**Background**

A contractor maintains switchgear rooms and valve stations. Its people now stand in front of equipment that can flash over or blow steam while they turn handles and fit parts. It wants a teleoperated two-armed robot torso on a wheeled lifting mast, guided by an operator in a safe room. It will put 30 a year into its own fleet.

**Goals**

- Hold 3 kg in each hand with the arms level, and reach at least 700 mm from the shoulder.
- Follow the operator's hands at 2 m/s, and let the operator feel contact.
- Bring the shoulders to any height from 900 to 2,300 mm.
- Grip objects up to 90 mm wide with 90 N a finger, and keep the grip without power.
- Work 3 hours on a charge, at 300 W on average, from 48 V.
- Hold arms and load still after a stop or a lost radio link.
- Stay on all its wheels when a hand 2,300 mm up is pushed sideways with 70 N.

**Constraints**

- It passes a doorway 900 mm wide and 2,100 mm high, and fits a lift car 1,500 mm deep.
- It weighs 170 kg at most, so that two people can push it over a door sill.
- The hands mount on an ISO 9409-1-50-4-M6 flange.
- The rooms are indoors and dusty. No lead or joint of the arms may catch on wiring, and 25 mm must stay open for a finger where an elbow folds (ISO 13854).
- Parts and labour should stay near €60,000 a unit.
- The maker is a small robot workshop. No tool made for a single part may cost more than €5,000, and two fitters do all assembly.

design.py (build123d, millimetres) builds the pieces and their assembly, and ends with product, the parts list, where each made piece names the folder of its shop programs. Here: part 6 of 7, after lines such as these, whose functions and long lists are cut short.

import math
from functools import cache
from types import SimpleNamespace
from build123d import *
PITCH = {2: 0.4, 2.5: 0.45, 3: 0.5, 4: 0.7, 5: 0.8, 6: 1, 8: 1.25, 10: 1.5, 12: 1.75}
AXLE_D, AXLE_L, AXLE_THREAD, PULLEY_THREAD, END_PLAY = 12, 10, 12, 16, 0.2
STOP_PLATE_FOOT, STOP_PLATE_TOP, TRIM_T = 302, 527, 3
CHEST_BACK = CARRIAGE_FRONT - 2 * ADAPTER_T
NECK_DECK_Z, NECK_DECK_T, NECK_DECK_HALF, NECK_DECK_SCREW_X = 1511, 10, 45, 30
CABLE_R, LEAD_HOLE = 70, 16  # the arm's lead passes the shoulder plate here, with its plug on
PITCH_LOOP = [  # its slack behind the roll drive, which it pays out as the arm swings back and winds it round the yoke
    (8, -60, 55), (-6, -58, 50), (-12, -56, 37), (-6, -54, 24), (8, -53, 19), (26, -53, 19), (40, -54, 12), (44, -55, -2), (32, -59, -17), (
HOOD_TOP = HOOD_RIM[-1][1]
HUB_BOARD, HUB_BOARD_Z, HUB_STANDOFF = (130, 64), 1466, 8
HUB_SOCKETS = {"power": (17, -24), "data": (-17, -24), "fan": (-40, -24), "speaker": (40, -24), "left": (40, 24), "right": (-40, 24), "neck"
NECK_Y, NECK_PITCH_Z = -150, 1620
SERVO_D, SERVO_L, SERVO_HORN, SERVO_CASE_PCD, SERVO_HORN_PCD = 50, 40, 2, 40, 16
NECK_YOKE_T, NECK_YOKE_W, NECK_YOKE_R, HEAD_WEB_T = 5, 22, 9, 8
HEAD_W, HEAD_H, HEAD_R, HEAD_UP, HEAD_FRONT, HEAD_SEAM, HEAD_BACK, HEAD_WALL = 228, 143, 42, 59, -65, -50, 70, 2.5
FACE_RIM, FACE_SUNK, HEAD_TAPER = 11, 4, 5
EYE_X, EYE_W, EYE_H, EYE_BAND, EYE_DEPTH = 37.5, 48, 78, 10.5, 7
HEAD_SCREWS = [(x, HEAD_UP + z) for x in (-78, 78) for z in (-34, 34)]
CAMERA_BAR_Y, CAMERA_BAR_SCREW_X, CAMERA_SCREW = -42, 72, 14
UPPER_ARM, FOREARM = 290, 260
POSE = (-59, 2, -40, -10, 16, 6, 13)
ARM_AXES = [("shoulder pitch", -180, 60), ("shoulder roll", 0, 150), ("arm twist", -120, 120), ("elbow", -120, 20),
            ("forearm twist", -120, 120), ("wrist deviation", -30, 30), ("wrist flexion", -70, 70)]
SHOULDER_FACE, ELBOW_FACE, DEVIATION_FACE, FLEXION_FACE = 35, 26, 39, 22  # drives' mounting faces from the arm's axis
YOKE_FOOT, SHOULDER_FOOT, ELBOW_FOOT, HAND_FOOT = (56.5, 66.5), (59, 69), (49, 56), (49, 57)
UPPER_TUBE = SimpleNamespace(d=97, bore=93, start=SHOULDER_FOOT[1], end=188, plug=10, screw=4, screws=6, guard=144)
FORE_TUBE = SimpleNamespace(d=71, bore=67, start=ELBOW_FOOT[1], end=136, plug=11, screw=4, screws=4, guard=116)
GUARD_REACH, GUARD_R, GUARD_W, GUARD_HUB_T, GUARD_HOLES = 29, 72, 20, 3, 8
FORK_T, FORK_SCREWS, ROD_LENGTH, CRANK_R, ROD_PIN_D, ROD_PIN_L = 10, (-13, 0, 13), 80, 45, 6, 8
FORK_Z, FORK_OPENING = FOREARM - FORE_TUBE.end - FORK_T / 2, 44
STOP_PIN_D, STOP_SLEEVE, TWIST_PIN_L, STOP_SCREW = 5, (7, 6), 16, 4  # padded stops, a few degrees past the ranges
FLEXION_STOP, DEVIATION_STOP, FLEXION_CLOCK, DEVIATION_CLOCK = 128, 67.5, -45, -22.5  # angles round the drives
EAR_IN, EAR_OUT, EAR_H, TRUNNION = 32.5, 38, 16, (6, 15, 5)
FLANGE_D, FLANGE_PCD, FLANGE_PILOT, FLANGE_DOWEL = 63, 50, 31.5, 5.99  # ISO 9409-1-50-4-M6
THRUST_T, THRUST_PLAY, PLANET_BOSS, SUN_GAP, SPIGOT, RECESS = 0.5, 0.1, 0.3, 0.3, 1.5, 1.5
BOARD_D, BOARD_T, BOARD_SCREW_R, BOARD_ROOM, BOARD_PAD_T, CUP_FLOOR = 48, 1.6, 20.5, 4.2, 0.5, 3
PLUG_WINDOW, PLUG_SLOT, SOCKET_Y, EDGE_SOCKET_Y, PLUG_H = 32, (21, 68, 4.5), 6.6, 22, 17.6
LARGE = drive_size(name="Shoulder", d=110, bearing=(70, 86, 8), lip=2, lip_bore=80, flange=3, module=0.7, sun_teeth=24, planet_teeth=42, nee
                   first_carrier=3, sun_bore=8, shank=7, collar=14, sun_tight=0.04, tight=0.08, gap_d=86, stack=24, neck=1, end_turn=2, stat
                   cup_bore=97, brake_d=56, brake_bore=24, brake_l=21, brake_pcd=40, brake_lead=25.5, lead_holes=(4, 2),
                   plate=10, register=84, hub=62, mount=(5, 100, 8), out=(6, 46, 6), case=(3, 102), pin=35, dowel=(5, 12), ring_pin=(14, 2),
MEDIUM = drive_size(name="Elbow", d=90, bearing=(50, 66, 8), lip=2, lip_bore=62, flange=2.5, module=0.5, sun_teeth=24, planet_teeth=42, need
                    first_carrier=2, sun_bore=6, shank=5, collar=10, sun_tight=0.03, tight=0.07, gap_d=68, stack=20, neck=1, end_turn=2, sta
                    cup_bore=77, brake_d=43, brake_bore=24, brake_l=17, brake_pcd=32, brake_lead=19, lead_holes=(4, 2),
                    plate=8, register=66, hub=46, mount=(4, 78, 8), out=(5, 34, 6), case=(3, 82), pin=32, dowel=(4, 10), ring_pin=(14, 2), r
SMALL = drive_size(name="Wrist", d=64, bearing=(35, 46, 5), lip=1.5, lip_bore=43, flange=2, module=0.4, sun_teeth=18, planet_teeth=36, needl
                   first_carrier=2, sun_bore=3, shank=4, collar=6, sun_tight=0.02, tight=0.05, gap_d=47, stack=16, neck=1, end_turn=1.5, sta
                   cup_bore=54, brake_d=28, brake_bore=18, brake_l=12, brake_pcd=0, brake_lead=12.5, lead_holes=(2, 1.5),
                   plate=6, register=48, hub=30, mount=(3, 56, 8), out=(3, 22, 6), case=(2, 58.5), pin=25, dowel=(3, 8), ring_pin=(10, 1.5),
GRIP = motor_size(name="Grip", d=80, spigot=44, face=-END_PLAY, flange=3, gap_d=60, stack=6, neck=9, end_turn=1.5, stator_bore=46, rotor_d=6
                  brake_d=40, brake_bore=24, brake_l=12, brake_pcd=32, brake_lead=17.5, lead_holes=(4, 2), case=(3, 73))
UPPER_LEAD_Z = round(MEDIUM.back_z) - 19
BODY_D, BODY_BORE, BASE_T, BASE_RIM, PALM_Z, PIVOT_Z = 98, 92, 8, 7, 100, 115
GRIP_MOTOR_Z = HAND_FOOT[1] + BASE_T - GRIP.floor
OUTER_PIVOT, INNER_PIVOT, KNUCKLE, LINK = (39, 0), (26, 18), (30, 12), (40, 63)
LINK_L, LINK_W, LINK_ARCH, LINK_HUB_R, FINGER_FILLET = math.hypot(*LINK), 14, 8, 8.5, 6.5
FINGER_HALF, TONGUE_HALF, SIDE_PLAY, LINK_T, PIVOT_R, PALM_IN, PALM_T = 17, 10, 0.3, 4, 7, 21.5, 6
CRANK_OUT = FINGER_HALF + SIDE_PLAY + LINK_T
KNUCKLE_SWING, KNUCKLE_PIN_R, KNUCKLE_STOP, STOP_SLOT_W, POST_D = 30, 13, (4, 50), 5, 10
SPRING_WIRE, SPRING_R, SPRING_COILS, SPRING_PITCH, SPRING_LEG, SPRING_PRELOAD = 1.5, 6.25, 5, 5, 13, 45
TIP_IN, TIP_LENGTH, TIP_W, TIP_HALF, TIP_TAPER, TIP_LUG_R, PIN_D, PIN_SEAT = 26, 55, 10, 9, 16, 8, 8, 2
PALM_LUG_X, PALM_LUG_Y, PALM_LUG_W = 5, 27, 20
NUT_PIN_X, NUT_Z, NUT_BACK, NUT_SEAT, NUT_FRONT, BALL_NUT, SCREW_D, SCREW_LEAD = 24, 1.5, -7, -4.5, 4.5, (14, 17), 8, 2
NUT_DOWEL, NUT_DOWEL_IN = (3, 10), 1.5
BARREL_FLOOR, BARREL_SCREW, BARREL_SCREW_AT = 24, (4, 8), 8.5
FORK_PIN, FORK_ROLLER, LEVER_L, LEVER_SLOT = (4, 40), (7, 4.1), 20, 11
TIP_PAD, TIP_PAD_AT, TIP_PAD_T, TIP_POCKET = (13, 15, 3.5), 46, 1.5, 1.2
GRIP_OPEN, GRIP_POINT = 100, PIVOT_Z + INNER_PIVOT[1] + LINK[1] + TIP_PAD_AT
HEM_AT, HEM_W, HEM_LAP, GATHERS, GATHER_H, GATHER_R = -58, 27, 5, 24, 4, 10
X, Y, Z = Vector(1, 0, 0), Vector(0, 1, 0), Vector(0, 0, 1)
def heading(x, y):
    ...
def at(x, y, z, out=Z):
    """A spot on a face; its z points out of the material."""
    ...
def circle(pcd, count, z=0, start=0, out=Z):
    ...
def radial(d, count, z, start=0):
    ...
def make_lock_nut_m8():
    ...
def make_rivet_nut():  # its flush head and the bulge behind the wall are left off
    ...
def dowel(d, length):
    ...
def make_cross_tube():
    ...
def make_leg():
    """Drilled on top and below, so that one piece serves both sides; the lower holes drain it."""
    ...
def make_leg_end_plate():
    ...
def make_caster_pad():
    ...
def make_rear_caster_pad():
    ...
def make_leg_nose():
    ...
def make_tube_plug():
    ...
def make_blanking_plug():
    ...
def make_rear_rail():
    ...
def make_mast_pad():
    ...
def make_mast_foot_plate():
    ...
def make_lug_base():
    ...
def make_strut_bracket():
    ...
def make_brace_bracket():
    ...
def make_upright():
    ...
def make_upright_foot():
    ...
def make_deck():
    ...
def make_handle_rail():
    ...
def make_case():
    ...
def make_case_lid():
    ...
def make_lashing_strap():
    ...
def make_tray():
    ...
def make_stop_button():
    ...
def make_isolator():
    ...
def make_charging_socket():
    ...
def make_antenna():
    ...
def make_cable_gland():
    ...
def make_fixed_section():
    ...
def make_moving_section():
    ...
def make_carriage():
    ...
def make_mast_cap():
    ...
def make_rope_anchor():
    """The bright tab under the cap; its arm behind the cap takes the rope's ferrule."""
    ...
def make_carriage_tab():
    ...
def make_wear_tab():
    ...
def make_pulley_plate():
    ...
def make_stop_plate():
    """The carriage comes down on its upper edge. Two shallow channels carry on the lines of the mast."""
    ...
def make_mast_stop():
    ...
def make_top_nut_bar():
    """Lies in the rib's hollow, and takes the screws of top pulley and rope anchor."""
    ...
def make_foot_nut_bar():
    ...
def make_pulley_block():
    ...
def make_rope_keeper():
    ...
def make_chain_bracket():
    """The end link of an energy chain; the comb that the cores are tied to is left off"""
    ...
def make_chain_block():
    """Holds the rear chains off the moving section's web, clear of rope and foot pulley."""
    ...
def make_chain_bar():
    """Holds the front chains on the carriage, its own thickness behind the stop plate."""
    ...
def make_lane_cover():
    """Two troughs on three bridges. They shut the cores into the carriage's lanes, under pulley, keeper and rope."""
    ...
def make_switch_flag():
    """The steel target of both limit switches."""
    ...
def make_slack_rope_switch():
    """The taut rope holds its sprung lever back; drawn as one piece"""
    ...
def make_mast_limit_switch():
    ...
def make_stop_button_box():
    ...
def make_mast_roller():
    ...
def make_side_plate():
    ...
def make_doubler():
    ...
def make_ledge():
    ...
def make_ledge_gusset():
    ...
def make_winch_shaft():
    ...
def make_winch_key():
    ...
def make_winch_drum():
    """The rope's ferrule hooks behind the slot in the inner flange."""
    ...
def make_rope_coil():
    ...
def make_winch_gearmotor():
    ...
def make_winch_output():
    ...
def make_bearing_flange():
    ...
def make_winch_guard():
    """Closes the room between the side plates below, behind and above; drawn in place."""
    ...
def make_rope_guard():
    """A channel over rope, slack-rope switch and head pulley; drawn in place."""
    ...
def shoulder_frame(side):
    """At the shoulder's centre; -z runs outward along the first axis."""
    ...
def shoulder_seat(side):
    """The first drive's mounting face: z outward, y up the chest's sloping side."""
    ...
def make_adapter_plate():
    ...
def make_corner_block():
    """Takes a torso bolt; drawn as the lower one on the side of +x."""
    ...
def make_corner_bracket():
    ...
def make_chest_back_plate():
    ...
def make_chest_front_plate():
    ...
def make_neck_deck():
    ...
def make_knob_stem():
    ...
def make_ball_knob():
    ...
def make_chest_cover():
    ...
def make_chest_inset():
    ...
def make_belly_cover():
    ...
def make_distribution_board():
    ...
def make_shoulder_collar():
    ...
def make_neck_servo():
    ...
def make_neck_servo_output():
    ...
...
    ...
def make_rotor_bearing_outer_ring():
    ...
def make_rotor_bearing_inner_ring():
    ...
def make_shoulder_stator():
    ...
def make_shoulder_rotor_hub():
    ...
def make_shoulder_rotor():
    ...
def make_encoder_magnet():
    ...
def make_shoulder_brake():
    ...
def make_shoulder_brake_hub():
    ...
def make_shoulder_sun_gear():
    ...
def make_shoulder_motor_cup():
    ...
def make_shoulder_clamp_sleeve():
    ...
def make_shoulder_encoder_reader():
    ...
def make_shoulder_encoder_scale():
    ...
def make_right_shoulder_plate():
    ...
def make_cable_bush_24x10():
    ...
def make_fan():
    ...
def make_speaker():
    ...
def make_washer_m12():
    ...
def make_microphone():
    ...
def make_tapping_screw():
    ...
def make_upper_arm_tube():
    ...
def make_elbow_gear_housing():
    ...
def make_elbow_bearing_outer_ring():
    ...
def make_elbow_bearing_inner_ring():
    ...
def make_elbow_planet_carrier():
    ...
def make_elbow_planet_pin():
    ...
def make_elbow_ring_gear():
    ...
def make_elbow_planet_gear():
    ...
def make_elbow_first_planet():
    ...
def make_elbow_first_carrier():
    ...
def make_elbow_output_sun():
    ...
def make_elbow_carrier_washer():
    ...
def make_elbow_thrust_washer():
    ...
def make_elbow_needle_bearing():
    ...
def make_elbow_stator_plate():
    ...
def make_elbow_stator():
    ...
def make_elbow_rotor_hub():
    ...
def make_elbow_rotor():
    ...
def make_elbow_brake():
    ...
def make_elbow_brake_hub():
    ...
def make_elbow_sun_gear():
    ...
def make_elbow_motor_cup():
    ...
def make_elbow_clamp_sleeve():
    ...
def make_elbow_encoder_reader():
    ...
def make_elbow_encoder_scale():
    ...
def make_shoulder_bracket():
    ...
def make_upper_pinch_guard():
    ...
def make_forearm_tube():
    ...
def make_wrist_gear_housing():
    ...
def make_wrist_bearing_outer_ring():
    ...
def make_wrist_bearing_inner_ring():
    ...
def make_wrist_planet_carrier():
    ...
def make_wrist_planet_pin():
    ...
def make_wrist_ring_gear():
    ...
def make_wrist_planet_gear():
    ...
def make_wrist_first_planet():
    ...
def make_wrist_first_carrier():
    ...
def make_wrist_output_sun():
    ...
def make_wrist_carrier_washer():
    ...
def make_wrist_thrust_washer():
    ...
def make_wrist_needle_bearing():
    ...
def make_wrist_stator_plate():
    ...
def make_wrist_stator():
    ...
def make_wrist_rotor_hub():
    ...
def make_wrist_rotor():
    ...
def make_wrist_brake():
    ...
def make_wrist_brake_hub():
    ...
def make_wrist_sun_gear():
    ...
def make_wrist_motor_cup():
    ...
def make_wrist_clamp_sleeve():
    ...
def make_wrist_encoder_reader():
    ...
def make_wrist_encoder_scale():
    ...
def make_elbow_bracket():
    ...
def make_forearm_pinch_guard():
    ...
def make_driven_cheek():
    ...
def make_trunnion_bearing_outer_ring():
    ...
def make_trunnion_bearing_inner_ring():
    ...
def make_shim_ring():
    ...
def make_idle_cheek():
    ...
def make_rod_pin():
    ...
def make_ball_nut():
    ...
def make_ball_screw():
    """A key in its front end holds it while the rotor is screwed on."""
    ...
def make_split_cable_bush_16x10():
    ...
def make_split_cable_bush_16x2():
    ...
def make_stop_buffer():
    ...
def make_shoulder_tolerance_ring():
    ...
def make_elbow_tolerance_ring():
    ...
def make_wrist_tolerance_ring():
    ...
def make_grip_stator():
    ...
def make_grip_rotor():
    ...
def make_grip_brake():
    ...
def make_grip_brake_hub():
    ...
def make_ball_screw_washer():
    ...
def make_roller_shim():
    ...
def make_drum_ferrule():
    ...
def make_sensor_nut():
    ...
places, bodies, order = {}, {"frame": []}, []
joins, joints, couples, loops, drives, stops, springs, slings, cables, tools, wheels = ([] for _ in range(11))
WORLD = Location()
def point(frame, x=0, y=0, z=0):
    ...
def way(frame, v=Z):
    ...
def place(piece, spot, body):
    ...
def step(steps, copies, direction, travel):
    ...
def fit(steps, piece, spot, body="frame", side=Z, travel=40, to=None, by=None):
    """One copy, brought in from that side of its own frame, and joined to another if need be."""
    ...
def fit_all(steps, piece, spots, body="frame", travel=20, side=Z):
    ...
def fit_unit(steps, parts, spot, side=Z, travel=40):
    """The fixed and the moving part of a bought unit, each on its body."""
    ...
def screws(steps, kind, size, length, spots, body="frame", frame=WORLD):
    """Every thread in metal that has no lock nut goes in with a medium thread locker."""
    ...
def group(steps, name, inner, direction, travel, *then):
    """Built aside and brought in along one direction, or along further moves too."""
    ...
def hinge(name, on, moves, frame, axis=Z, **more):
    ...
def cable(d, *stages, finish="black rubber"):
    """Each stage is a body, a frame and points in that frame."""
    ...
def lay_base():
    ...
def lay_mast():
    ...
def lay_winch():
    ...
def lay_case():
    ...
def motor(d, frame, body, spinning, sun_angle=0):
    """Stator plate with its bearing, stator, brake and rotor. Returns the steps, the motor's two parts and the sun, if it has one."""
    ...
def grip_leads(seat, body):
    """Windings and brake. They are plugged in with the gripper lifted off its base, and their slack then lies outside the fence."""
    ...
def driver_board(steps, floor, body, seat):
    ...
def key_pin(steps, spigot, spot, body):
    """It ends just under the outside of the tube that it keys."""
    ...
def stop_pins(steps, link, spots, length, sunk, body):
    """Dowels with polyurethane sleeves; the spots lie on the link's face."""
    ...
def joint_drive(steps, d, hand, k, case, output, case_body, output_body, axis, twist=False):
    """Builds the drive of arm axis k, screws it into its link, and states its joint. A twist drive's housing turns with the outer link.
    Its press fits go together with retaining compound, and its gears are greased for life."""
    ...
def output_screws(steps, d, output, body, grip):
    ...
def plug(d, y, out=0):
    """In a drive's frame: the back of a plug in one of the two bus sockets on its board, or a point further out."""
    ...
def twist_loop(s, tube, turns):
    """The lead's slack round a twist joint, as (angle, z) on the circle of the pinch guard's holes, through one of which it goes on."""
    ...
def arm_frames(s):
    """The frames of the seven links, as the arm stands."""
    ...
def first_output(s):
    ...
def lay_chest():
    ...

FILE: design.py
def lay_head():
    pivot = Pos(0, NECK_Y, NECK_PITCH_Z)
    yoke = pivot * Pos(0, 0, -neck_rise())
    fit(order, "Neck yoke", yoke, "neck")
    screws(order, "Button", 3, 10, circle(SERVO_HORN_PCD, 4, NECK_YOKE_T, 45), "neck", yoke)
    head, optics = [], []
    face = fit(head, "Face plate", pivot, "head")
    bar = pivot * at(0, CAMERA_BAR_Y + TRIM_T, HEAD_UP, -Y)
    plate = fit(optics, "Camera bar", bar, "head")
    fit_all(optics, "Camera", [bar * Pos(s * EYE_X, 0) for s in (1, -1)], "head", side=-Z)
    screws(optics, "Cap", 2, 6, [at(s * EYE_X + k * CAMERA_SCREW, k * CAMERA_SCREW, -3, -Z) for s in (1, -1) for k in (-1, 1)], "head", bar)
    fit(optics, "Microphone", bar, "head", to=plate, by="glue")
    group(head, "cameras", optics, Y, 70)
    fit_all(head, "Tapping screw", [bar * at(s * CAMERA_BAR_SCREW_X, 0, 0, -Z) for s in (1, -1)], "head")
    for s in (1, -1):
        fit(head, "Eye ring", pivot * at(s * EYE_X, HEAD_FRONT + FACE_SUNK + 1, HEAD_UP, -Y), "head", to=face, by="glue")
    seat = pivot * at(-SERVO_L / 2, 0, 0, X)
    servo = fit_unit(head, [("Neck servo", "head"), ("Neck servo output", "neck")], seat)
    screws(head, "Cap", 3, 12, circle(SERVO_CASE_PCD, 4, -HEAD_WEB_T, 45, -Z), "head", seat)
    group(order, "face", head, -X, 30)
    screws(order, "Button", 3, 10, circle(SERVO_HORN_PCD, 4, SERVO_L + SERVO_HORN + NECK_YOKE_T, 45), "neck", seat)
    shell = fit(order, "Head shell", pivot, "head", Y, 115)
    order[-1] = {"put": [shell], "path": [[0, 75, 0], [0, 0, 170]]}
    fit_all(order, "Tapping screw", [pivot * at(x, CAMERA_BAR_Y + 3, z, Y) for x, z in HEAD_SCREWS], "head", 120)
    hinge("neck pitch", "neck", "head", pivot, X, range=[-45, 45])
    drives.append({"joint": "neck pitch", "by": servo, "rated": 2, "peak": 5, "speed": 180, "brake": False})
    board, deck = at(0, CHEST_BACK - HUB_STANDOFF, HUB_BOARD_Z, -Y), Pos(0, NECK_Y, NECK_DECK_Z)
    cable(4, ("carriage", board, (*HUB_SOCKETS["neck"], 9), (-14, 22, 40)), ("carriage", deck, (0, 14, -26), (0, 0, -10), (0, 0, 5)))
    cable(4, ("carriage", deck, (-4, 0, 5), (-4, 4, -10), (-4, 20, -19), (-4, 38, -8), (-5, 42, 20)), ("neck", yoke, (-28, 24, 14), (-38, 4, 36)),
          ("head", pivot, (-38, 0, -10), (-30, 0, 0), (-SERVO_L / 2, 0, 0)))
    for x, end in ((2, -EYE_X), (6, EYE_X), (9, 0)):
        cable(3, ("carriage", board, (x - 22, HUB_SOCKETS["data"][1] + 3, 9), (x - 20, -18, 28), (x, 0, 60)), ("carriage", deck, (x - 1, 40, -10), (x - 1, 42, 20)), ("neck", yoke, (x, 34, 20)),
              ("head", pivot, (x, 32, -10), (x, 28, 25), (end / 2, 5, HEAD_UP - 5), (end, CAMERA_BAR_Y + (12 if end else TRIM_T), HEAD_UP)))
    return shell


def nut_travel(gap):
    """Where the nut stands, from its drawn place, with this gap between the pads."""
    lever, lean = OUTER_PIVOT[0] - NUT_PIN_X, math.asin((gap / 2 + TIP_PAD_T - TIP_POCKET) / LINK_L) - math.asin(LINK[0] / LINK_L)
    return round(lever * math.tan(math.atan2(NUT_Z, lever) + lean) - NUT_Z, 2)


def knuckles(hand, angle):
    return {f"{hand} finger {n} knuckle": angle for n in (1, 2)}


def lay_finger(steps, hand, number, half, body, nut_body):
    name = f"{hand} finger {number}"
    link, tip, crank, coupler = (f"{name} {part}" for part in ("link", "tip", "crank", "coupler"))
    finger, cranks, inner, outer = [], [], half * Pos(*INNER_PIVOT), half * Pos(*OUTER_PIVOT)
    end = fit(finger, "Fingertip", inner * Pos(*LINK), tip)
    fit(finger, "Finger pad", inner * Pos(*LINK) * at(TIP_POCKET - TIP_IN, TIP_PAD_AT, 0, -X), tip, travel=10, to=end, by="glue")
    fit(finger, "Finger link", inner * Rot(0, 0, heading(*LINK) - 90), link, -Y)
    fit(finger, "Dowel 6x40", inner * Pos(*LINK, -20), tip, travel=50, to=end, by="press")
    fit(finger, "Heel pin", outer * Pos(*LINK), coupler, travel=50)
    knuckle = outer * Pos(*KNUCKLE)
    coil = knuckle * Rot(0, 0, heading(*KNUCKLE) + 90 + spring_splay())
    lower = fit(cranks, "Finger crank", outer * Pos(0, 0, LINK_T / 2 - CRANK_OUT), crank)
    pin = fit(cranks, "Fork pin", outer * Pos(*by_knuckle(180), -FORK_PIN[1] / 2), crank, to=lower, by="press")
    fit(cranks, "Knuckle post", knuckle, coupler)
    spring = fit(cranks, "Knuckle spring", coil, crank)
    fit(cranks, "Finger crank", outer * Pos(0, 0, CRANK_OUT - LINK_T / 2), crank, to=pin, by="press")
    group(finger, crank, cranks, way(half, X), 30)
    plates = [fit(finger, "Finger coupler", outer * Pos(0, 0, k * (PALM_IN + LINK_T / 2)), coupler, Z * k) for k in (1, -1)]
    screws(finger, "Button", 5, 12, [at(*p, k * (PALM_IN + LINK_T), Z * k) for p in (KNUCKLE, LINK) for k in (1, -1)], coupler, outer)
    stop = fit(finger, "Knuckle stop pin", outer * Pos(*by_knuckle(90), -KNUCKLE_STOP[1] / 2), coupler, travel=55)  # with the spring's leg hooked back
    joins.extend([stop, plate, "press"] for plate in plates)
    slot = Vector(OUTER_PIVOT[0] - NUT_PIN_X, -NUT_Z).normalized()
    group(steps, name, finger, way(half, slot), 30)
    fit_all(steps, "Palm pin", [inner, outer], body, 50)
    hinge(crank, body, crank, outer)
    hinge(name + " knuckle", crank, coupler, knuckle, -Z, range=[0, KNUCKLE_SWING], after={hand + " grip": 0})
    hinge(link, body, link, inner)
    hinge(tip, link, tip, inner * Pos(*LINK))
    loops.append({"between": [crank, nut_body], "type": "slot", "at": point(half, NUT_PIN_X, NUT_Z), "axis": way(half), "along": way(half, slot)})
    loops.append({"between": [tip, coupler], "at": point(outer, *LINK), "axis": way(half)})
    stops.extend({"joint": name + " knuckle", "at": angle, "between": [stop, lower]} for angle in (0, KNUCKLE_SWING))
    rise = SPRING_PITCH * SPRING_COILS / 2
    springs.append({"copy": spring, "from": [coupler, point(coil, SPRING_R, -SPRING_LEG, -rise)],
                    "to": [crank, point(coil * Rot(0, 0, spring_wrap()), SPRING_R, SPRING_LEG, rise)]})
    return end


def lay_gripper(hand, wrist):
    body, nut_body, spinning = hand + " hand", hand + " nut", hand + " grip rotor"
    tool = wrist * Rot(180, 0, 0)
    base, flat = tool * Pos(0, 0, HAND_FOOT[1]), tool * Pos(0, 0, PIVOT_Z) * Rot(90, 0, 0)
    fit(order, "Dowel 6x10", base * Pos(0, -FLANGE_PCD / 2, -7), body, to=f"Tool flange-{len(places['Tool flange'])}", by="press")
    floor = fit(keyed_base := [], "Gripper base", base, body)
    key_pin(keyed_base, floor, base * key_spot(BODY_D, -BASE_RIM / 2), body)
    group(order, hand + " gripper base", keyed_base, way(tool), 40)
    screws(order, "Countersunk", 6, 16, circle(FLANGE_PCD, 4, BASE_T, 45), body, base)
    driver_board(order, base * Pos(0, 0, BASE_T), body, floor)
    palm, unit, seat = [], [], tool * Pos(0, 0, GRIP_MOTOR_Z) * Rot(0, 0, 45)
    block = fit(palm, "Nut block", flat * Pos(0, NUT_Z), nut_body)
    ball_nut, spindle = place("Ball nut", tool * Pos(0, 0, PIVOT_Z + NUT_Z + NUT_SEAT), nut_body), place("Ball screw", seat, spinning)
    step(palm, [ball_nut, spindle], way(tool), 55)
    pins = fit_all(palm, "Fork pin", [flat * Pos(s * NUT_PIN_X, NUT_Z, -FORK_PIN[1] / 2) for s in (1, -1)], nut_body, 40)
    pins.append(fit(palm, "Dowel 3x10", flat * Pos(0, NUT_Z, BALL_NUT[0] / 2 - NUT_DOWEL_IN), nut_body, travel=15))
    fit_all(palm, "Fork roller", [flat * at(s * NUT_PIN_X, NUT_Z, k * (FINGER_HALF + END_PLAY), Z * k) for s in (1, -1) for k in (1, -1)], nut_body)
    joins.extend([[ball_nut, block, "press"], *[[pin, block, "press"] for pin in pins]])
    joints.append({"name": hand + " grip", "type": "slide", "on": body, "moves": nut_body, "at": point(flat, 0, NUT_Z), "axis": way(tool),
                   "range": [nut_travel(0.2), nut_travel(GRIP_OPEN)], "after": knuckles(hand, 0)})  # empty, the springs keep both knuckles on their stops
    for n, half in enumerate((flat, flat * Rot(0, 180, 0))):
        end = lay_finger(palm, hand, n + 1, half, body, nut_body)
    for half in (flat, flat * Rot(0, 180, 0)):
        fit(palm, "Palm plate", half * Pos(0, 0, PALM_IN), body)
        screws(palm, "Button", 5, 12, [at(s * x, z, PALM_IN + PALM_T) for s in (1, -1) for x, z in (OUTER_PIVOT, INNER_PIVOT)], body, half)
    fit(unit, "Gripper body", tool * Pos(0, 0, PALM_Z), body)
    group(unit, hand + " palm", palm, way(tool), 30)
    screws(unit, "Countersunk", 4, 12, [at(u * PALM_LUG_X, v * PALM_LUG_Y, GRIP_MOTOR_Z - SPIGOT, -Z) for u in (-1, 1) for v in (-1, 1)], body, tool)
    fit(unit, "Ball screw washer", seat, spinning, -Z, 50)
    motor_steps, pair, _ = motor(GRIP, seat, body, spinning)
    group(unit, hand + " grip motor", motor_steps, way(tool, -Z), 50)  # the ball screw is turned into the braked rotor, with thread locker
    screws(unit, "Cap", GRIP.case[0], 8, case_spots(GRIP, GRIP.rim, -Z), body, seat)
    fit(capped := [], "Nut barrel", flat * Pos(0, NUT_Z), nut_body)
    fit(capped, "Set screw M4x8", flat * Pos(0, NUT_Z + BARREL_SCREW_AT, BALL_NUT[0] / 2 + BARREL_SCREW[1]), nut_body, travel=20)
    group(unit, hand + " nut barrel", capped, way(tool), 40)  # its set screw is tightened through the palm plate's middle hole
    cuff = fit(unit, "Cuff", tool, body, -Z)
    group(order, hand + " gripper", unit, way(tool), 45)
    screws(order, "Cap", 3, 8, body_screws(BODY_D, 0), body, base)
    screws(order, "Button", 3, 10, cuff_screws(BODY_D + 4, 0), body, base)
    grip_leads(seat, body)
    hinge(spinning, body, spinning, seat)
    couples.append({"follows": spinning, "drive": hand + " grip", "ratio": -360 / SCREW_LEAD, "between": [spindle, ball_nut], "unit": True})
    # 1,000 N at the nut give 105 N or more at each tip. They take 0.35 N m, and push back with 0.29 N m, which the brake holds without power.
    drives.append({"joint": hand + " grip", "by": pair, "rated": 1000, "peak": 1400, "speed": 15, "brake": True})
    tools.append({"on": end, "at": point(tool, 0, 0, GRIP_POINT), "payload_kg": 3})
    return cuff

def lay_arm(s, hand):
    """Returns what the sleeve is fastened to."""
    f_yoke, f_shoulder, f_upper, f_elbow, f_fore, f_gimbal, f_hand = arm_frames(s)
    yoke, shoulder, upper, elbow, fore, gimbal, palm, crank, rod = (
        f"{hand} {link}" for link in ("yoke", "shoulder", "upper arm", "elbow bracket", "forearm", "gimbal", "hand", "wrist crank", "wrist rod"))
    outward = Rot(0, 0, -90 * s)
    fit(order, "Shoulder yoke", f_yoke, yoke, -Z)
    output_screws(order, LARGE, first_output(s), yoke, 5)
    roll = f_yoke * cross_drive(SHOULDER_FACE)
    joint_drive(order, LARGE, hand, 1, roll, f_shoulder * cross_drive(SHOULDER_FACE), yoke, shoulder, f_yoke * at(0, 0, 0, -Y * s))
    hem = fit(order, "Sleeve hem", shoulder_frame(s) * at(0, 0, -HEM_AT, -Z), "carriage", travel=120)

    limb, down = [], Pos(0, 0, -tube_seat(UPPER_TUBE, MEDIUM))
    twist, hinge_frame = f_upper * outward * down, f_upper * Pos(0, 0, -UPPER_ARM) * outward
    tube = fit(limb, "Upper arm tube", twist, upper)
    fit(limb, "Split cable bush 16x2", twist * at(0, -UPPER_TUBE.bore / 2, UPPER_LEAD_Z, -Y), upper, travel=6, to=tube, by="glue")
    screws(limb, "Cap", STOP_SCREW, 10, [p for p in stop_screws(UPPER_TUBE, MEDIUM) if s * p.position.X > 0], upper, twist)
    joint_drive(limb, MEDIUM, hand, 2, twist, f_shoulder * down, upper, shoulder, f_shoulder * at(0, 0, 0, Z * s), twist=True)
    stop_pins(pinned := [], fit(pinned, "Shoulder bracket", f_shoulder, shoulder), [f_shoulder * twist_stop(UPPER_TUBE, 0)], TWIST_PIN_L, TWIST_PIN_L / 2, shoulder)
    group(limb, shoulder + " bracket", pinned, way(f_shoulder), 40)
    output_screws(limb, MEDIUM, f_shoulder * down, shoulder, 5)
    hoop = f_upper * outward * Pos(0, 0, -UPPER_TUBE.guard)
    fit(limb, "Upper pinch guard", hoop, upper, -Z, 90)
    screws(limb, "Cap", 2, 5, guard_screws(UPPER_TUBE.d + 2 * GUARD_HUB_T, 0), upper, hoop)
    fit(limb, "Elbow yoke", hinge_frame, upper, -Z)
    screws(limb, "Button", 4, 10, radial(UPPER_TUBE.d, UPPER_TUBE.screws, UPPER_ARM - UPPER_TUBE.end + UPPER_TUBE.plug / 2, 45), upper, hinge_frame)
    bend = hinge_frame * cross_drive(ELBOW_FACE)
    joint_drive(limb, MEDIUM, hand, 3, bend, f_elbow * outward * cross_drive(ELBOW_FACE), upper, elbow, f_elbow * at(0, 0, 0, X))
    group(order, upper, limb, way(f_shoulder, Y), 9, way(f_shoulder, Z * -140))
    output_screws(order, LARGE, f_shoulder * cross_drive(SHOULDER_FACE), shoulder, 6)

    limb, seat = [], tube_seat(FORE_TUBE, SMALL)
    turn = f_fore * Pos(0, 0, FOREARM - seat)
    fit(limb, "Forearm tube", turn * outward, fore)
    screws(limb, "Cap", STOP_SCREW, 10, [p for p in stop_screws(FORE_TUBE, SMALL) if p.position.Y < 0], fore, turn * outward)
    joint_drive(limb, SMALL, hand, 4, turn * outward, f_elbow * outward * Pos(0, 0, -seat), fore, elbow, f_fore * at(0, 0, 0, Z * s), twist=True)
    stop_pins(pinned := [], fit(pinned, "Elbow bracket", f_elbow * outward, elbow), [f_elbow * outward * twist_stop(FORE_TUBE, 0)], TWIST_PIN_L, TWIST_PIN_L / 2, elbow)
    group(limb, elbow, pinned, way(f_elbow), 40)
    output_screws(limb, SMALL, f_elbow * outward * Pos(0, 0, -seat), elbow, 4)
    hoop = f_fore * outward * at(0, 0, FOREARM - FORE_TUBE.guard, -Z)
    fit(limb, "Forearm pinch guard", hoop, fore)
    screws(limb, "Cap", 2, 5, guard_screws(FORE_TUBE.d + 2 * GUARD_HUB_T, 0), fore, hoop)

    wrist, inner, idle = [], [], []
    spigot = FORK_Z + (FORK_T + FORE_TUBE.plug) / 2
    key_pin(wrist, fit(wrist, "Fork base", f_fore * Pos(0, 0, FORK_Z), fore), f_fore * outward * key_spot(FORE_TUBE.d, spigot), fore)
    cheeks = [f_fore * Plane((0, DEVIATION_FACE, 0), x_dir=-X, z_dir=Y).location, f_fore * at(0, -DEVIATION_FACE, 0, -Y)]
    ring_piece = fit(inner, "Wrist gimbal", f_gimbal, gimbal)
    for steps, piece, cheek, k in ((wrist, "Driven cheek", cheeks[0], 1), (idle, "Idle cheek", cheeks[1], -1)):
        plate = fit(steps, piece, cheek, fore)
        outer_race, inner_race = fit_unit(steps, [("Trunnion bearing outer ring", fore), ("Trunnion bearing inner ring", gimbal)], cheek, -Z, 10)
        pin = fit(inner, "Dowel 6x12", f_gimbal * at(0, k * EAR_IN, 0, Y * k), gimbal, to=ring_piece, by="press")
        fit(inner, "Shim ring", f_gimbal * at(0, k * EAR_OUT, 0, Y * k), gimbal)
        joins.extend([[outer_race, plate, "press"], [inner_race, pin, "press"]])
        if k > 0:
            stop_pins(steps, plate, [cheek * Pos(0, ROD_LENGTH) * p for p in wrist_stops(DEVIATION_STOP, SMALL.plate)], 12, SMALL.plate, fore)
    screws(wrist, "Countersunk", 4, 16, [at(x, FORK_Z, SMALL.plate) for x in FORK_SCREWS], fore, cheeks[0])
    flex = f_gimbal * flexion_drive()
    flexor = flex * Rot(0, 0, FLEXION_CLOCK)
    stop_pins(inner, ring_piece, [flex * p for p in wrist_stops(FLEXION_STOP, SMALL.plate)], 12, SMALL.plate, gimbal)
    joint_drive(inner, SMALL, hand, 6, flexor, f_hand * flexion_drive(), gimbal, palm, f_gimbal * at(0, 0, 0, X))
    above = f_fore * Pos(0, 0, ROD_LENGTH)
    deviate, f_crank = above * cross_drive(DEVIATION_FACE) * Rot(0, 0, DEVIATION_CLOCK), above * Rot(0, s * POSE[5], 0) * cross_drive(DEVIATION_FACE)
    joint_drive(wrist, SMALL, hand, 5, deviate, f_crank, fore, crank, above * at(0, 0, 0, Y * s))
    fit(wrist, "Wrist crank", f_crank * Pos(0, 0, SMALL.link_z), crank)
    output_screws(wrist, SMALL, f_crank, crank, 5)
    group(wrist, gimbal, inner, way(f_fore, -Y), 90)
    group(wrist, hand + " idle cheek", idle, way(f_fore, -Y), 20)
    screws(wrist, "Countersunk", 4, 16, [at(x, FORK_Z, SMALL.plate) for x in FORK_SCREWS], fore, cheeks[1])
    low_pin, high_pin = f_gimbal * at(-CRANK_R, EAR_OUT, 0, Y), f_crank * at(-CRANK_R, 0, SMALL.link_z, -Z)
    fit(wrist, "Wrist rod", Plane(point(low_pin, 0, 0, END_PLAY), x_dir=way(f_fore, -X), z_dir=way(f_fore, Y)).location, rod, X)
    fit(wrist, "Rod pin", low_pin, gimbal, travel=16)
    fit(wrist, "Rod pin", high_pin, crank, travel=16)
    hinge(gimbal, fore, gimbal, f_fore, Y * s)
    hinge(rod, crank, rod, high_pin)
    loops.append({"between": [rod, gimbal], "at": point(low_pin, 0, 0, ROD_PIN_L / 2), "axis": way(low_pin)})
    fit(wrist, "Tool flange", f_hand, palm, X)
    output_screws(wrist, SMALL, f_hand * flexion_drive(), palm, 4)
    group(limb, hand + " wrist", wrist, way(f_fore, -Z), 30)
    screws(limb, "Button", FORE_TUBE.screw, 8, radial(FORE_TUBE.d, FORE_TUBE.screws, spigot, 45), fore, f_fore)
    group(order, fore, limb, way(f_elbow * outward, Y), 8, way(f_elbow, Z * -120))
    output_screws(order, MEDIUM, f_elbow * outward * cross_drive(ELBOW_FACE), elbow, 5)
    cuff = lay_gripper(hand, f_hand)

    # A lead of 4 x 0.75 mm2 and a CAN pair goes from plug to plug, with a loop at each joint. Its sheath ends 25 mm short of each plug, where the cores bend singly.
    first, board = shoulder_seat(s), at(0, CHEST_BACK - HUB_STANDOFF, HUB_BOARD_Z, -Y)
    cable(5, ("carriage", board, (*HUB_SOCKETS[hand], 9), (s * 30, 20, 60)), ("carriage", first, (s * 25, 10, LARGE.back_z - 32), plug(LARGE, SOCKET_Y, 12), plug(LARGE, SOCKET_Y)))
    cable(5, ("carriage", first, plug(LARGE, -SOCKET_Y), (s * 20, -7, LARGE.back_z - 28), (s * 62, 0, LARGE.back_z - 4), (s * CABLE_R, 0, -20), (s * CABLE_R, 0, 0),
              (s * CABLE_R, 0, 12), (s * 68, 10, 25), (s * 58, 36, 30), (0, 68, 34)),
          (yoke, f_yoke, *[(s * x, y, z) for x, y, z in PITCH_LOOP]), (yoke, roll, plug(LARGE, -SOCKET_Y)))
    wall = -UPPER_TUBE.d / 2
    cable(5, (yoke, roll, plug(LARGE, SOCKET_Y), (-s * 6, 20, plug(LARGE, 0, 9)[2])), (shoulder, f_shoulder, (0, -59, -55)),
          (upper, twist, *twist_loop(s, UPPER_TUBE, [(0, 0), (-28, -4), (-60, -6), (-95, -8), (-125, -11), (-140, -24), (-124, -36), (-96, -38), (-74, -43), (-67.5, -55), (-71, -76)]),
           (s * 6, wall - 9, UPPER_LEAD_Z + 2), (0, wall + 1, UPPER_LEAD_Z), (0, wall + 12, UPPER_LEAD_Z - 1), plug(MEDIUM, -15, 11), plug(MEDIUM, -SOCKET_Y)))
    cable(5, (upper, twist, plug(MEDIUM, SOCKET_Y), plug(MEDIUM, 2, 16)), (upper, hinge_frame, (0, -10, 99), (0, -50, 56), (0, -69, 22)), (upper, bend, plug(MEDIUM, -SOCKET_Y)))
    under = lambda k: [(k * 27, -12, FORK_Z - 16), (k * 19, -4, FORK_Z - 8.5), (k * 11, 0, FORK_Z - 1)]
    cable(5, (upper, bend, plug(MEDIUM, SOCKET_Y), plug(MEDIUM, 21, 11)), (elbow, f_elbow * outward, (0, -57, -50)),
          (fore, turn * outward, *twist_loop(s, FORE_TUBE, [(-100, -6), (-124, -13), (-136, -27), (-120, -41), (-95, -45), (-74, -51), (-67.5, -64)])),
          (fore, f_fore, (-s * 50, -21, FORK_Z - 4), (-s * 40, -19, FORK_Z - 17), *under(-s)), (fore, turn * outward, plug(SMALL, -SOCKET_Y)))
    cable(5, (fore, turn * outward, plug(SMALL, SOCKET_Y)), (fore, f_fore, *under(s)[::-1], (s * 22, -27, ROD_LENGTH + 20), (s * 4, -34, ROD_LENGTH + 18), (0, -42, ROD_LENGTH + 13)), (fore, deviate, plug(SMALL, -SOCKET_Y)))
    cable(5, (fore, deviate, plug(SMALL, SOCKET_Y)), (fore, f_fore, (-1, -42, ROD_LENGTH - 14), (-2, -37, ROD_LENGTH - 24), (-14, -30, 53), (-36, -17, 65), (-52, -9, 54)),
          (gimbal, flex, (-14, -9, SMALL.back_z - 26)), (gimbal, flexor, plug(SMALL, -SOCKET_Y)))
    behind = HAND_FOOT[1] + BASE_T + BOARD_PAD_T - PLUG_H
    cable(5, (gimbal, flexor, plug(SMALL, SOCKET_Y)), (gimbal, flex, (14, 4, SMALL.back_z - 26)),
          (palm, f_hand, (-44, 0, -36), (-12, -5, -37), (-3, -SOCKET_Y, 5 - behind), (0, -SOCKET_Y, -behind)))
    return hem, cuff


def lay_sleeve(s, hand, hem, cuff):
    """A top and an under sleeve of stretch knit, with their seams at the sides. It slides over the pinch guards, so that its whole length takes up the joints' turns."""
    f_yoke, _, f_upper, f_elbow, f_fore, _, f_hand = arm_frames(s)
    upper, fore, tool = (Vector(way(f, -Z)) for f in (f_upper, f_fore, f_hand))
    frame = lambda origin, x, y: Plane(origin.position, x_dir=x, z_dir=x.cross(y)).location

    def pair(piece, spot, body, ends, under=Rot(180, 0, 0), side=Z):
        panels = [fit(order, f"Arm sleeve {piece} A", spot, body, Z, 110), fit(order, f"Arm sleeve {piece} B", spot * under, body, side, 110)]
        joins.append([*panels, "sew"])
        slings.extend([panel, *ends] for panel in panels)
        return panels

    top = pair("panel shoulder", frame(f_yoke, Vector(way(f_yoke, -X * s)), Vector(way(f_yoke, -Z))), hand + " upper arm", ("carriage", hand + " upper arm"), WORLD, -Z)
    low = pair("panel wrist", frame(f_fore, tool, fore.cross(tool)) * Pos(0, 0, -wrist_sag()), hand + " forearm", (hand + " forearm", hand + " hand"))
    middle = pair("panel elbow", frame(f_elbow, upper + fore, fore.cross(upper)) * Pos(0, 0, elbow_sag()), hand + " upper arm", (hand + " upper arm", hand + " forearm"))
    joins.extend([[hem, f"Shoulder collar-{1 if s > 0 else 2}", "glue"], *[[panel, cuff, "glue"] for panel in low]])
    joins.extend([[panel, hem, "sew"] for panel in top] + [[panel, other, "sew"] for panel in middle for other in (*top, *low)])


def lay_gaiter(shell):
    panels = [fit(order, "Cloth gaiter panel", Plane((0, NECK_Y, HOOD_TOP), x_dir=Z, z_dir=Y * k).location, "carriage", travel=45) for k in (-1, 1)]
    joins.extend([[*panels, "sew"], *[[panel, seat, "glue"] for panel in panels for seat in ("Chest cover-1", shell)]])  # hook-and-loop tape
    slings.extend([panel, "carriage", "head"] for panel in panels)


def lay_out():
    lay_base()
    lay_mast()
    lay_winch()
    lay_case()
    lay_chest()
    shell = lay_head()
    for s, hand in ((1, "left"), (-1, "right")):
        lay_sleeve(s, hand, *lay_arm(s, hand))
    lay_gaiter(shell)


def arms(left, right):
    names = [axis[0] for axis in ARM_AXES]
    return {f"{hand} {name}": value for hand, values in (("left", left), ("right", right)) for name, value in zip(names, values)}


def copies(name, piece):
    return [spot * piece for spot in places[name]]


def made(folder, material, finish):
    return {"folder": folder, "material": material, "finish": finish}


def bought(name, finish=None, **more):
    return {"bought": name, **({"finish": finish} if finish else {}), **more}


def tapped(spots, size, depth, pitch=None, male=False):
    return [{"male": male, "d": size, "pitch": pitch or PITCH[size], "from": point(spot), "to": point(spot, 0, 0, -depth)} for spot in spots]


STEEL, GEAR_STEEL, SPRING_STEEL = "mild steel S235", "case-hardening steel 16MnCr5", "spring steel"
ALUMINIUM, HARD_ALUMINIUM, SHEET_ALUMINIUM = "aluminium 6061-T6", "aluminium 7075-T6", "aluminium 5052-H32"
BLACK, YELLOW, ANODISED, CLOTH_BLACK, CHARCOAL = "#232323 paint", "#f7b814 paint", "#262626 anodised", "#262626 fabric", "#333333 fabric"

if __name__ == "__main__":
    lay_out()
    assembly = Compound(children=[
        *copies("Arm sleeve panel shoulder A", make_arm_sleeve_panel_shoulder_a()),  # Arm sleeve panel shoulder A
        *copies("Arm sleeve panel shoulder B", make_arm_sleeve_panel_shoulder_b()),  # Arm sleeve panel shoulder B
        *copies("Arm sleeve panel wrist A", make_arm_sleeve_panel_wrist_a()),  # Arm sleeve panel wrist A
        *copies("Arm sleeve panel wrist B", make_arm_sleeve_panel_wrist_b()),  # Arm sleeve panel wrist B
        *copies("Arm sleeve panel elbow A", make_arm_sleeve_panel_elbow_a()),  # Arm sleeve panel elbow A
        *copies("Arm sleeve panel elbow B", make_arm_sleeve_panel_elbow_b()),  # Arm sleeve panel elbow B
        *copies("Sleeve hem", make_sleeve_hem()),  # Sleeve hem
        *copies("Cloth gaiter panel", make_cloth_gaiter_panel()),  # Cloth gaiter panel
        *copies("Cross tube", make_cross_tube()),  # Cross tube
        *copies("Mast pad", make_mast_pad()),  # Mast pad
        *copies("Leg", make_leg()),  # Leg
        *copies("Leg end plate", make_leg_end_plate()),  # Leg end plate
        *copies("Rear rail", make_rear_rail()),  # Rear rail
        *copies("Rivet nut", make_rivet_nut()),  # Rivet nut
        *copies("Caster pad", make_caster_pad()),  # Caster pad
        *copies("Rear caster pad", make_rear_caster_pad()),  # Rear caster pad
        *copies("Leg nose", make_leg_nose()),  # Leg nose
        *copies("Tube plug", make_tube_plug()),  # Tube plug
        *copies("Blanking plug", make_blanking_plug()),  # Blanking plug
        *copies("Front caster plate", make_front_caster_plate()),  # Front caster plate
        *copies("Front caster fork", make_front_caster_fork()),  # Front caster fork
        *copies("Front caster wheel", make_front_caster_wheel()),  # Front caster wheel
        *copies("Nut M8", make_nut_m8()),  # Nut M8
        *copies("Rear caster plate", make_rear_caster_plate()),  # Rear caster plate
        *copies("Rear caster fork", make_rear_caster_fork()),  # Rear caster fork
        *copies("Rear caster wheel", make_rear_caster_wheel()),  # Rear caster wheel
        *copies("Fixed section", make_fixed_section()),  # Fixed section
        *copies("Cable bush 30x5", make_cable_bush_30x5()),  # Cable bush 30x5
        *copies("Mast foot plate", make_mast_foot_plate()),  # Mast foot plate
        *copies("Strut bracket", make_strut_bracket()),  # Strut bracket
        *copies("Upright foot", make_upright_foot()),  # Upright foot
        *copies("Upright", make_upright()),  # Upright
        *copies("Brace bracket", make_brace_bracket()),  # Brace bracket
        *copies("Lug base", make_lug_base()),  # Lug base
        *copies("Short strut cheek", make_short_strut_cheek()),  # Short strut cheek
        *copies("Short strut", make_short_strut()),  # Short strut
        *copies("Strut eye", make_strut_eye()),  # Strut eye
        *copies("Yellow strut eye", make_yellow_strut_eye()),  # Yellow strut eye
        *copies("Washer M8", make_washer_m8()),  # Washer M8
        *copies("Lock nut M8", make_lock_nut_m8()),  # Lock nut M8
        *copies("Long strut cheek", make_long_strut_cheek()),  # Long strut cheek
        *copies("Long strut", make_long_strut()),  # Long strut
        *copies("Mast stop", make_mast_stop()),  # Mast stop
        *copies("Moving section", make_moving_section()),  # Moving section
        *copies("Mast roller", make_mast_roller()),  # Mast roller
        *copies("Axle screw", make_axle_screw()),  # Axle screw
        *copies("Roller shim", make_roller_shim()),  # Roller shim
        *copies("Thin nut M10", make_thin_nut_m10()),  # Thin nut M10
        *copies("Foot nut bar", make_foot_nut_bar()),  # Foot nut bar
        *copies("Rope pulley", make_rope_pulley()),  # Rope pulley
        *copies("Pulley bush", make_pulley_bush()),  # Pulley bush
        *copies("Pulley screw", make_pulley_screw()),  # Pulley screw
        *copies("Cable bush 24x4", make_cable_bush_24x4()),  # Cable bush 24x4
        *copies("Chain bracket", make_chain_bracket()),  # Chain bracket
        *copies("Stop plate", make_stop_plate()),  # Stop plate
        *copies("Wear tab", make_wear_tab()),  # Wear tab
        *copies("Washer M4", make_washer_m4()),  # Washer M4
        *copies("Pulley block", make_pulley_block()),  # Pulley block
        *copies("Chain block", make_chain_block()),  # Chain block
        *copies("Chain bar", make_chain_bar()),  # Chain bar
        *copies("Lane cover", make_lane_cover()),  # Lane cover
        *copies("Switch flag", make_switch_flag()),  # Switch flag
        *copies("Rope keeper", make_rope_keeper()),  # Rope keeper
        *copies("Head pulley", make_head_pulley()),  # Head pulley
        *copies("Carriage", make_carriage()),  # Carriage
        *copies("Pulley plate", make_pulley_plate()),  # Pulley plate
        *copies("Washer M10", make_washer_m10()),  # Washer M10
        *copies("Pulley sleeve", make_pulley_sleeve()),  # Pulley sleeve
        *copies("Carriage tab", make_carriage_tab()),  # Carriage tab
        *copies("Top nut bar", make_top_nut_bar()),  # Top nut bar
        *copies("Rope anchor", make_rope_anchor()),  # Rope anchor
        *copies("Rope ferrule", make_rope_ferrule()),  # Rope ferrule
        *copies("Stop button box", make_stop_button_box()),  # Stop button box
        *copies("Sensor nut", make_sensor_nut()),  # Sensor nut
        *copies("Mast limit switch", make_mast_limit_switch()),  # Mast limit switch
        *copies("Slack rope switch", make_slack_rope_switch()),  # Slack rope switch
        *copies("Drum ferrule", make_drum_ferrule()),  # Drum ferrule
        *copies("Mast cap", make_mast_cap()),  # Mast cap
        *copies("Side plate", make_side_plate()),  # Side plate
        *copies("Ledge", make_ledge()),  # Ledge
        *copies("Ledge gusset", make_ledge_gusset()),  # Ledge gusset
        *copies("Spacer washer", make_spacer_washer()),  # Spacer washer
        *copies("Doubler", make_doubler()),  # Doubler
        *copies("Winch gearmotor", make_winch_gearmotor()),  # Winch gearmotor
        *copies("Winch output", make_winch_output()),  # Winch output
        *copies("Winch drum", make_winch_drum()),  # Winch drum
        *copies("Winch shaft", make_winch_shaft()),  # Winch shaft
        *copies("Winch key", make_winch_key()),  # Winch key
        *copies("Spacer ring", make_spacer_ring()),  # Spacer ring
        *copies("Bearing flange", make_bearing_flange()),  # Bearing flange
        *copies("Winch guard", make_winch_guard()),  # Winch guard
        *copies("Rope guard", make_rope_guard()),  # Rope guard
        *copies("Winch bearing outer ring", make_winch_bearing_outer_ring()),  # Winch bearing outer ring
        *copies("Winch bearing inner ring", make_winch_bearing_inner_ring()),  # Winch bearing inner ring
        *copies("Rope coil", make_rope_coil()),  # Rope coil
        *copies("Deck", make_deck()),  # Deck
        *copies("Handle rail", make_handle_rail()),  # Handle rail
        *copies("Case", make_case()),  # Case
        *copies("Cable gland", make_cable_gland()),  # Cable gland
        *copies("Tray", make_tray()),  # Tray
        *copies("Battery", make_battery()),  # Battery
        *copies("Computer", make_computer()),  # Computer
        *copies("Ethernet switch", make_ethernet_switch()),  # Ethernet switch
        *copies("Radio", make_radio()),  # Radio
        *copies("Safety relay", make_safety_relay()),  # Safety relay
        *copies("Contactor", make_contactor()),  # Contactor
        *copies("Converter 24 V", make_converter_24_v()),  # Converter 24 V
        *copies("Converter 12 V", make_converter_12_v()),  # Converter 12 V
        *copies("Main fuse", make_main_fuse()),  # Main fuse
        *copies("Winch driver", make_winch_driver()),  # Winch driver
        *copies("Brake chopper", make_brake_chopper()),  # Brake chopper
        *copies("Fuse block", make_fuse_block()),  # Fuse block
        *copies("Case fan", make_case_fan()),  # Case fan
        *copies("Charging socket", make_charging_socket()),  # Charging socket
        *copies("Panel nut M22", make_panel_nut_m22()),  # Panel nut M22
        *copies("Case lid", make_case_lid()),  # Case lid
        *copies("Emergency stop button", make_stop_button()),  # Emergency stop button
        *copies("Isolator", make_isolator()),  # Isolator
        *copies("Antenna", make_antenna()),  # Antenna
        *copies("Panel nut M16", make_panel_nut_m16()),  # Panel nut M16
        *copies("Lashing strap", make_lashing_strap()),  # Lashing strap
        *copies("Adapter plate", make_adapter_plate()),  # Adapter plate
        *copies("Corner block", make_corner_block()),  # Corner block
        *copies("Rubber buffer", make_rubber_buffer()),  # Rubber buffer
        *copies("Rubber pad", make_rubber_pad()),  # Rubber pad
        *copies("Chest back plate", make_chest_back_plate()),  # Chest back plate
        *copies("Board spacer", make_board_spacer()),  # Board spacer
        *copies("Distribution board", make_distribution_board()),  # Distribution board
        *copies("Left shoulder plate", make_left_shoulder_plate()),  # Left shoulder plate
        *copies("Shoulder gear housing", make_shoulder_gear_housing()),  # Shoulder gear housing
        *copies("Shoulder bearing outer ring", make_shoulder_bearing_outer_ring()),  # Shoulder bearing outer ring
        *copies("Shoulder bearing inner ring", make_shoulder_bearing_inner_ring()),  # Shoulder bearing inner ring
        *copies("Shoulder planet carrier", make_shoulder_planet_carrier()),  # Shoulder planet carrier
        *copies("Shoulder planet pin", make_shoulder_planet_pin()),  # Shoulder planet pin
        *copies("Shoulder ring gear", make_shoulder_ring_gear()),  # Shoulder ring gear
        *copies("Shoulder planet gear", make_shoulder_planet_gear()),  # Shoulder planet gear
        *copies("Shoulder first planet", make_shoulder_first_planet()),  # Shoulder first planet
        *copies("Shoulder first carrier", make_shoulder_first_carrier()),  # Shoulder first carrier
        *copies("Shoulder output sun", make_shoulder_output_sun()),  # Shoulder output sun
        *copies("Shoulder carrier washer", make_shoulder_carrier_washer()),  # Shoulder carrier washer
        *copies("Shoulder thrust washer", make_shoulder_thrust_washer()),  # Shoulder thrust washer
        *copies("Shoulder needle bearing", make_shoulder_needle_bearing()),  # Shoulder needle bearing
        *copies("First planet pin 5", first_pin(LARGE)),  # First planet pin 5
        *copies("First planet bush 5", planet_bush(LARGE)),  # First planet bush 5
        *copies("Shoulder stator plate", make_shoulder_stator_plate()),  # Shoulder stator plate
        *copies("Rotor bearing outer ring", make_rotor_bearing_outer_ring()),  # Rotor bearing outer ring
        *copies("Rotor bearing inner ring", make_rotor_bearing_inner_ring()),  # Rotor bearing inner ring
        *copies("Shoulder stator", make_shoulder_stator()),  # Shoulder stator
        *copies("Shoulder rotor hub", make_shoulder_rotor_hub()),  # Shoulder rotor hub
        *copies("Shoulder rotor", make_shoulder_rotor()),  # Shoulder rotor
        *copies("Encoder magnet", make_encoder_magnet()),  # Encoder magnet
        *copies("Shoulder brake", make_shoulder_brake()),  # Shoulder brake
        *copies("Shoulder brake hub", make_shoulder_brake_hub()),  # Shoulder brake hub
        *copies("Shoulder tolerance ring", make_shoulder_tolerance_ring()),  # Shoulder tolerance ring
        *copies("Shoulder sun gear", make_shoulder_sun_gear()),  # Shoulder sun gear
        *copies("Shoulder motor cup", make_shoulder_motor_cup()),  # Shoulder motor cup
        *copies("Driver board", make_driver_board()),  # Driver board
        *copies("Board thermal pad", make_board_thermal_pad()),  # Board thermal pad
        *copies("Shoulder clamp sleeve", make_shoulder_clamp_sleeve()),  # Shoulder clamp sleeve
        *copies("Shoulder encoder reader", make_shoulder_encoder_reader()),  # Shoulder encoder reader
        *copies("Shoulder encoder scale", make_shoulder_encoder_scale()),  # Shoulder encoder scale
        *copies("Shoulder collar", make_shoulder_collar()),  # Shoulder collar
        *copies("Right shoulder plate", make_right_shoulder_plate()),  # Right shoulder plate
        *copies("Neck deck", make_neck_deck()),  # Neck deck
        *copies("Cable bush 24x10", make_cable_bush_24x10()),  # Cable bush 24x10
        *copies("Split cable bush 16x2", make_split_cable_bush_16x2()),  # Split cable bush 16x2
        *copies("Split cable bush 16x10", make_split_cable_bush_16x10()),  # Split cable bush 16x10
        *copies("Neck servo", make_neck_servo()),  # Neck servo
        *copies("Neck servo output", make_neck_servo_output()),  # Neck servo output
        *copies("Chest front plate", make_chest_front_plate()),  # Chest front plate
        *copies("Belly cover", make_belly_cover()),  # Belly cover
        *copies("Fan", make_fan()),  # Fan
        *copies("Speaker", make_speaker()),  # Speaker
        *copies("Chest cover", make_chest_cover()),  # Chest cover
        *copies("Chest inset", make_chest_inset()),  # Chest inset
        *copies("Knob stem", make_knob_stem()),  # Knob stem
        *copies("Ball knob", make_ball_knob()),  # Ball knob
        *copies("Corner bracket", make_corner_bracket()),  # Corner bracket
        *copies("Washer M12", make_washer_m12()),  # Washer M12
        *copies("Neck yoke", make_neck_yoke()),  # Neck yoke
        *copies("Face plate", make_face_plate()),  # Face plate
        *copies("Camera bar", make_camera_bar()),  # Camera bar
        *copies("Camera", make_camera()),  # Camera
        *copies("Microphone", make_microphone()),  # Microphone
        *copies("Tapping screw", make_tapping_screw()),  # Tapping screw
        *copies("Eye ring", make_eye_ring()),  # Eye ring
        *copies("Head shell", make_head_shell()),  # Head shell
        *copies("Shoulder yoke", make_shoulder_yoke()),  # Shoulder yoke
        *copies("Upper arm tube", make_upper_arm_tube()),  # Upper arm tube
        *copies("Elbow gear housing", make_elbow_gear_housing()),  # Elbow gear housing
        *copies("Elbow bearing outer ring", make_elbow_bearing_outer_ring()),  # Elbow bearing outer ring
        *copies("Elbow bearing inner ring", make_elbow_bearing_inner_ring()),  # Elbow bearing inner ring
        *copies("Elbow planet carrier", make_elbow_planet_carrier()),  # Elbow planet carrier
        *copies("Elbow planet pin", make_elbow_planet_pin()),  # Elbow planet pin
        *copies("Elbow ring gear", make_elbow_ring_gear()),  # Elbow ring gear
        *copies("Elbow planet gear", make_elbow_planet_gear()),  # Elbow planet gear
        *copies("Elbow first planet", make_elbow_first_planet()),  # Elbow first planet
        *copies("Elbow first carrier", make_elbow_first_carrier()),  # Elbow first carrier
        *copies("Elbow output sun", make_elbow_output_sun()),  # Elbow output sun

        *copies("Elbow carrier washer", make_elbow_carrier_washer()),  # Elbow carrier washer
        *copies("Elbow thrust washer", make_elbow_thrust_washer()),  # Elbow thrust washer
        *copies("Elbow needle bearing", make_elbow_needle_bearing()),  # Elbow needle bearing
        *copies("First planet pin 4", first_pin(MEDIUM)),  # First planet pin 4
        *copies("First planet bush 4", planet_bush(MEDIUM)),  # First planet bush 4
        *copies("Elbow stator plate", make_elbow_stator_plate()),  # Elbow stator plate
        *copies("Elbow stator", make_elbow_stator()),  # Elbow stator
        *copies("Elbow rotor hub", make_elbow_rotor_hub()),  # Elbow rotor hub
        *copies("Elbow rotor", make_elbow_rotor()),  # Elbow rotor
        *copies("Elbow brake", make_elbow_brake()),  # Elbow brake
        *copies("Elbow brake hub", make_elbow_brake_hub()),  # Elbow brake hub
        *copies("Elbow tolerance ring", make_elbow_tolerance_ring()),  # Elbow tolerance ring
        *copies("Elbow sun gear", make_elbow_sun_gear()),  # Elbow sun gear
        *copies("Elbow motor cup", make_elbow_motor_cup()),  # Elbow motor cup
        *copies("Elbow clamp sleeve", make_elbow_clamp_sleeve()),  # Elbow clamp sleeve
        *copies("Elbow encoder reader", make_elbow_encoder_reader()),  # Elbow encoder reader
        *copies("Elbow encoder scale", make_elbow_encoder_scale()),  # Elbow encoder scale
        *copies("Shoulder bracket", make_shoulder_bracket()),  # Shoulder bracket
        *copies("Upper pinch guard", make_upper_pinch_guard()),  # Upper pinch guard
        *copies("Elbow yoke", make_elbow_yoke()),  # Elbow yoke
        *copies("Forearm tube", make_forearm_tube()),  # Forearm tube
        *copies("Wrist gear housing", make_wrist_gear_housing()),  # Wrist gear housing
        *copies("Wrist bearing outer ring", make_wrist_bearing_outer_ring()),  # Wrist bearing outer ring
        *copies("Wrist bearing inner ring", make_wrist_bearing_inner_ring()),  # Wrist bearing inner ring
        *copies("Wrist planet carrier", make_wrist_planet_carrier()),  # Wrist planet carrier
        *copies("Wrist planet pin", make_wrist_planet_pin()),  # Wrist planet pin
        *copies("Wrist ring gear", make_wrist_ring_gear()),  # Wrist ring gear
        *copies("Wrist planet gear", make_wrist_planet_gear()),  # Wrist planet gear
        *copies("Wrist first planet", make_wrist_first_planet()),  # Wrist first planet
        *copies("Wrist first carrier", make_wrist_first_carrier()),  # Wrist first carrier
        *copies("Wrist output sun", make_wrist_output_sun()),  # Wrist output sun
        *copies("Wrist carrier washer", make_wrist_carrier_washer()),  # Wrist carrier washer
        *copies("Wrist thrust washer", make_wrist_thrust_washer()),  # Wrist thrust washer
        *copies("Wrist needle bearing", make_wrist_needle_bearing()),  # Wrist needle bearing
        *copies("Wrist stator plate", make_wrist_stator_plate()),  # Wrist stator plate
        *copies("Wrist stator", make_wrist_stator()),  # Wrist stator
        *copies("Wrist rotor hub", make_wrist_rotor_hub()),  # Wrist rotor hub
        *copies("Wrist rotor", make_wrist_rotor()),  # Wrist rotor
        *copies("Wrist brake", make_wrist_brake()),  # Wrist brake
        *copies("Wrist brake hub", make_wrist_brake_hub()),  # Wrist brake hub
        *copies("Wrist tolerance ring", make_wrist_tolerance_ring()),  # Wrist tolerance ring
        *copies("Wrist sun gear", make_wrist_sun_gear()),  # Wrist sun gear
        *copies("Wrist motor cup", make_wrist_motor_cup()),  # Wrist motor cup
        *copies("Wrist clamp sleeve", make_wrist_clamp_sleeve()),  # Wrist clamp sleeve
        *copies("Wrist encoder reader", make_wrist_encoder_reader()),  # Wrist encoder reader
        *copies("Wrist encoder scale", make_wrist_encoder_scale()),  # Wrist encoder scale
        *copies("Elbow bracket", make_elbow_bracket()),  # Elbow bracket
        *copies("Forearm pinch guard", make_forearm_pinch_guard()),  # Forearm pinch guard
        *copies("Fork base", make_fork_base()),  # Fork base
        *copies("Wrist gimbal", make_wrist_gimbal()),  # Wrist gimbal
        *copies("Driven cheek", make_driven_cheek()),  # Driven cheek
        *copies("Trunnion bearing outer ring", make_trunnion_bearing_outer_ring()),  # Trunnion bearing outer ring
        *copies("Trunnion bearing inner ring", make_trunnion_bearing_inner_ring()),  # Trunnion bearing inner ring
        *copies("Shim ring", make_shim_ring()),  # Shim ring
        *copies("Stop buffer", make_stop_buffer()),  # Stop buffer
        *copies("Idle cheek", make_idle_cheek()),  # Idle cheek
        *copies("Wrist crank", make_wrist_crank()),  # Wrist crank
        *copies("Wrist rod", make_wrist_rod()),  # Wrist rod
        *copies("Rod pin", make_rod_pin()),  # Rod pin
        *copies("Tool flange", make_tool_flange()),  # Tool flange
        *copies("Gripper base", make_gripper_base()),  # Gripper base
        *copies("Nut block", make_nut_block()),  # Nut block
        *copies("Nut barrel", make_nut_barrel()),  # Nut barrel
        *copies("Fork roller", make_fork_roller()),  # Fork roller
        *copies("Ball nut", make_ball_nut()),  # Ball nut
        *copies("Ball screw", make_ball_screw()),  # Ball screw
        *copies("Fork pin", dowel(*FORK_PIN)),  # Fork pin
        *copies("Knuckle stop pin", dowel(*KNUCKLE_STOP)),  # Knuckle stop pin
        *copies("Ball screw washer", make_ball_screw_washer()),  # Ball screw washer
        *copies("Grip stator", make_grip_stator()),  # Grip stator
        *copies("Grip rotor", make_grip_rotor()),  # Grip rotor
        *copies("Grip brake", make_grip_brake()),  # Grip brake
        *copies("Grip brake hub", make_grip_brake_hub()),  # Grip brake hub
        *copies("Fingertip", make_fingertip()),  # Fingertip
        *copies("Finger pad", make_finger_pad()),  # Finger pad
        *copies("Finger link", make_finger_link()),  # Finger link
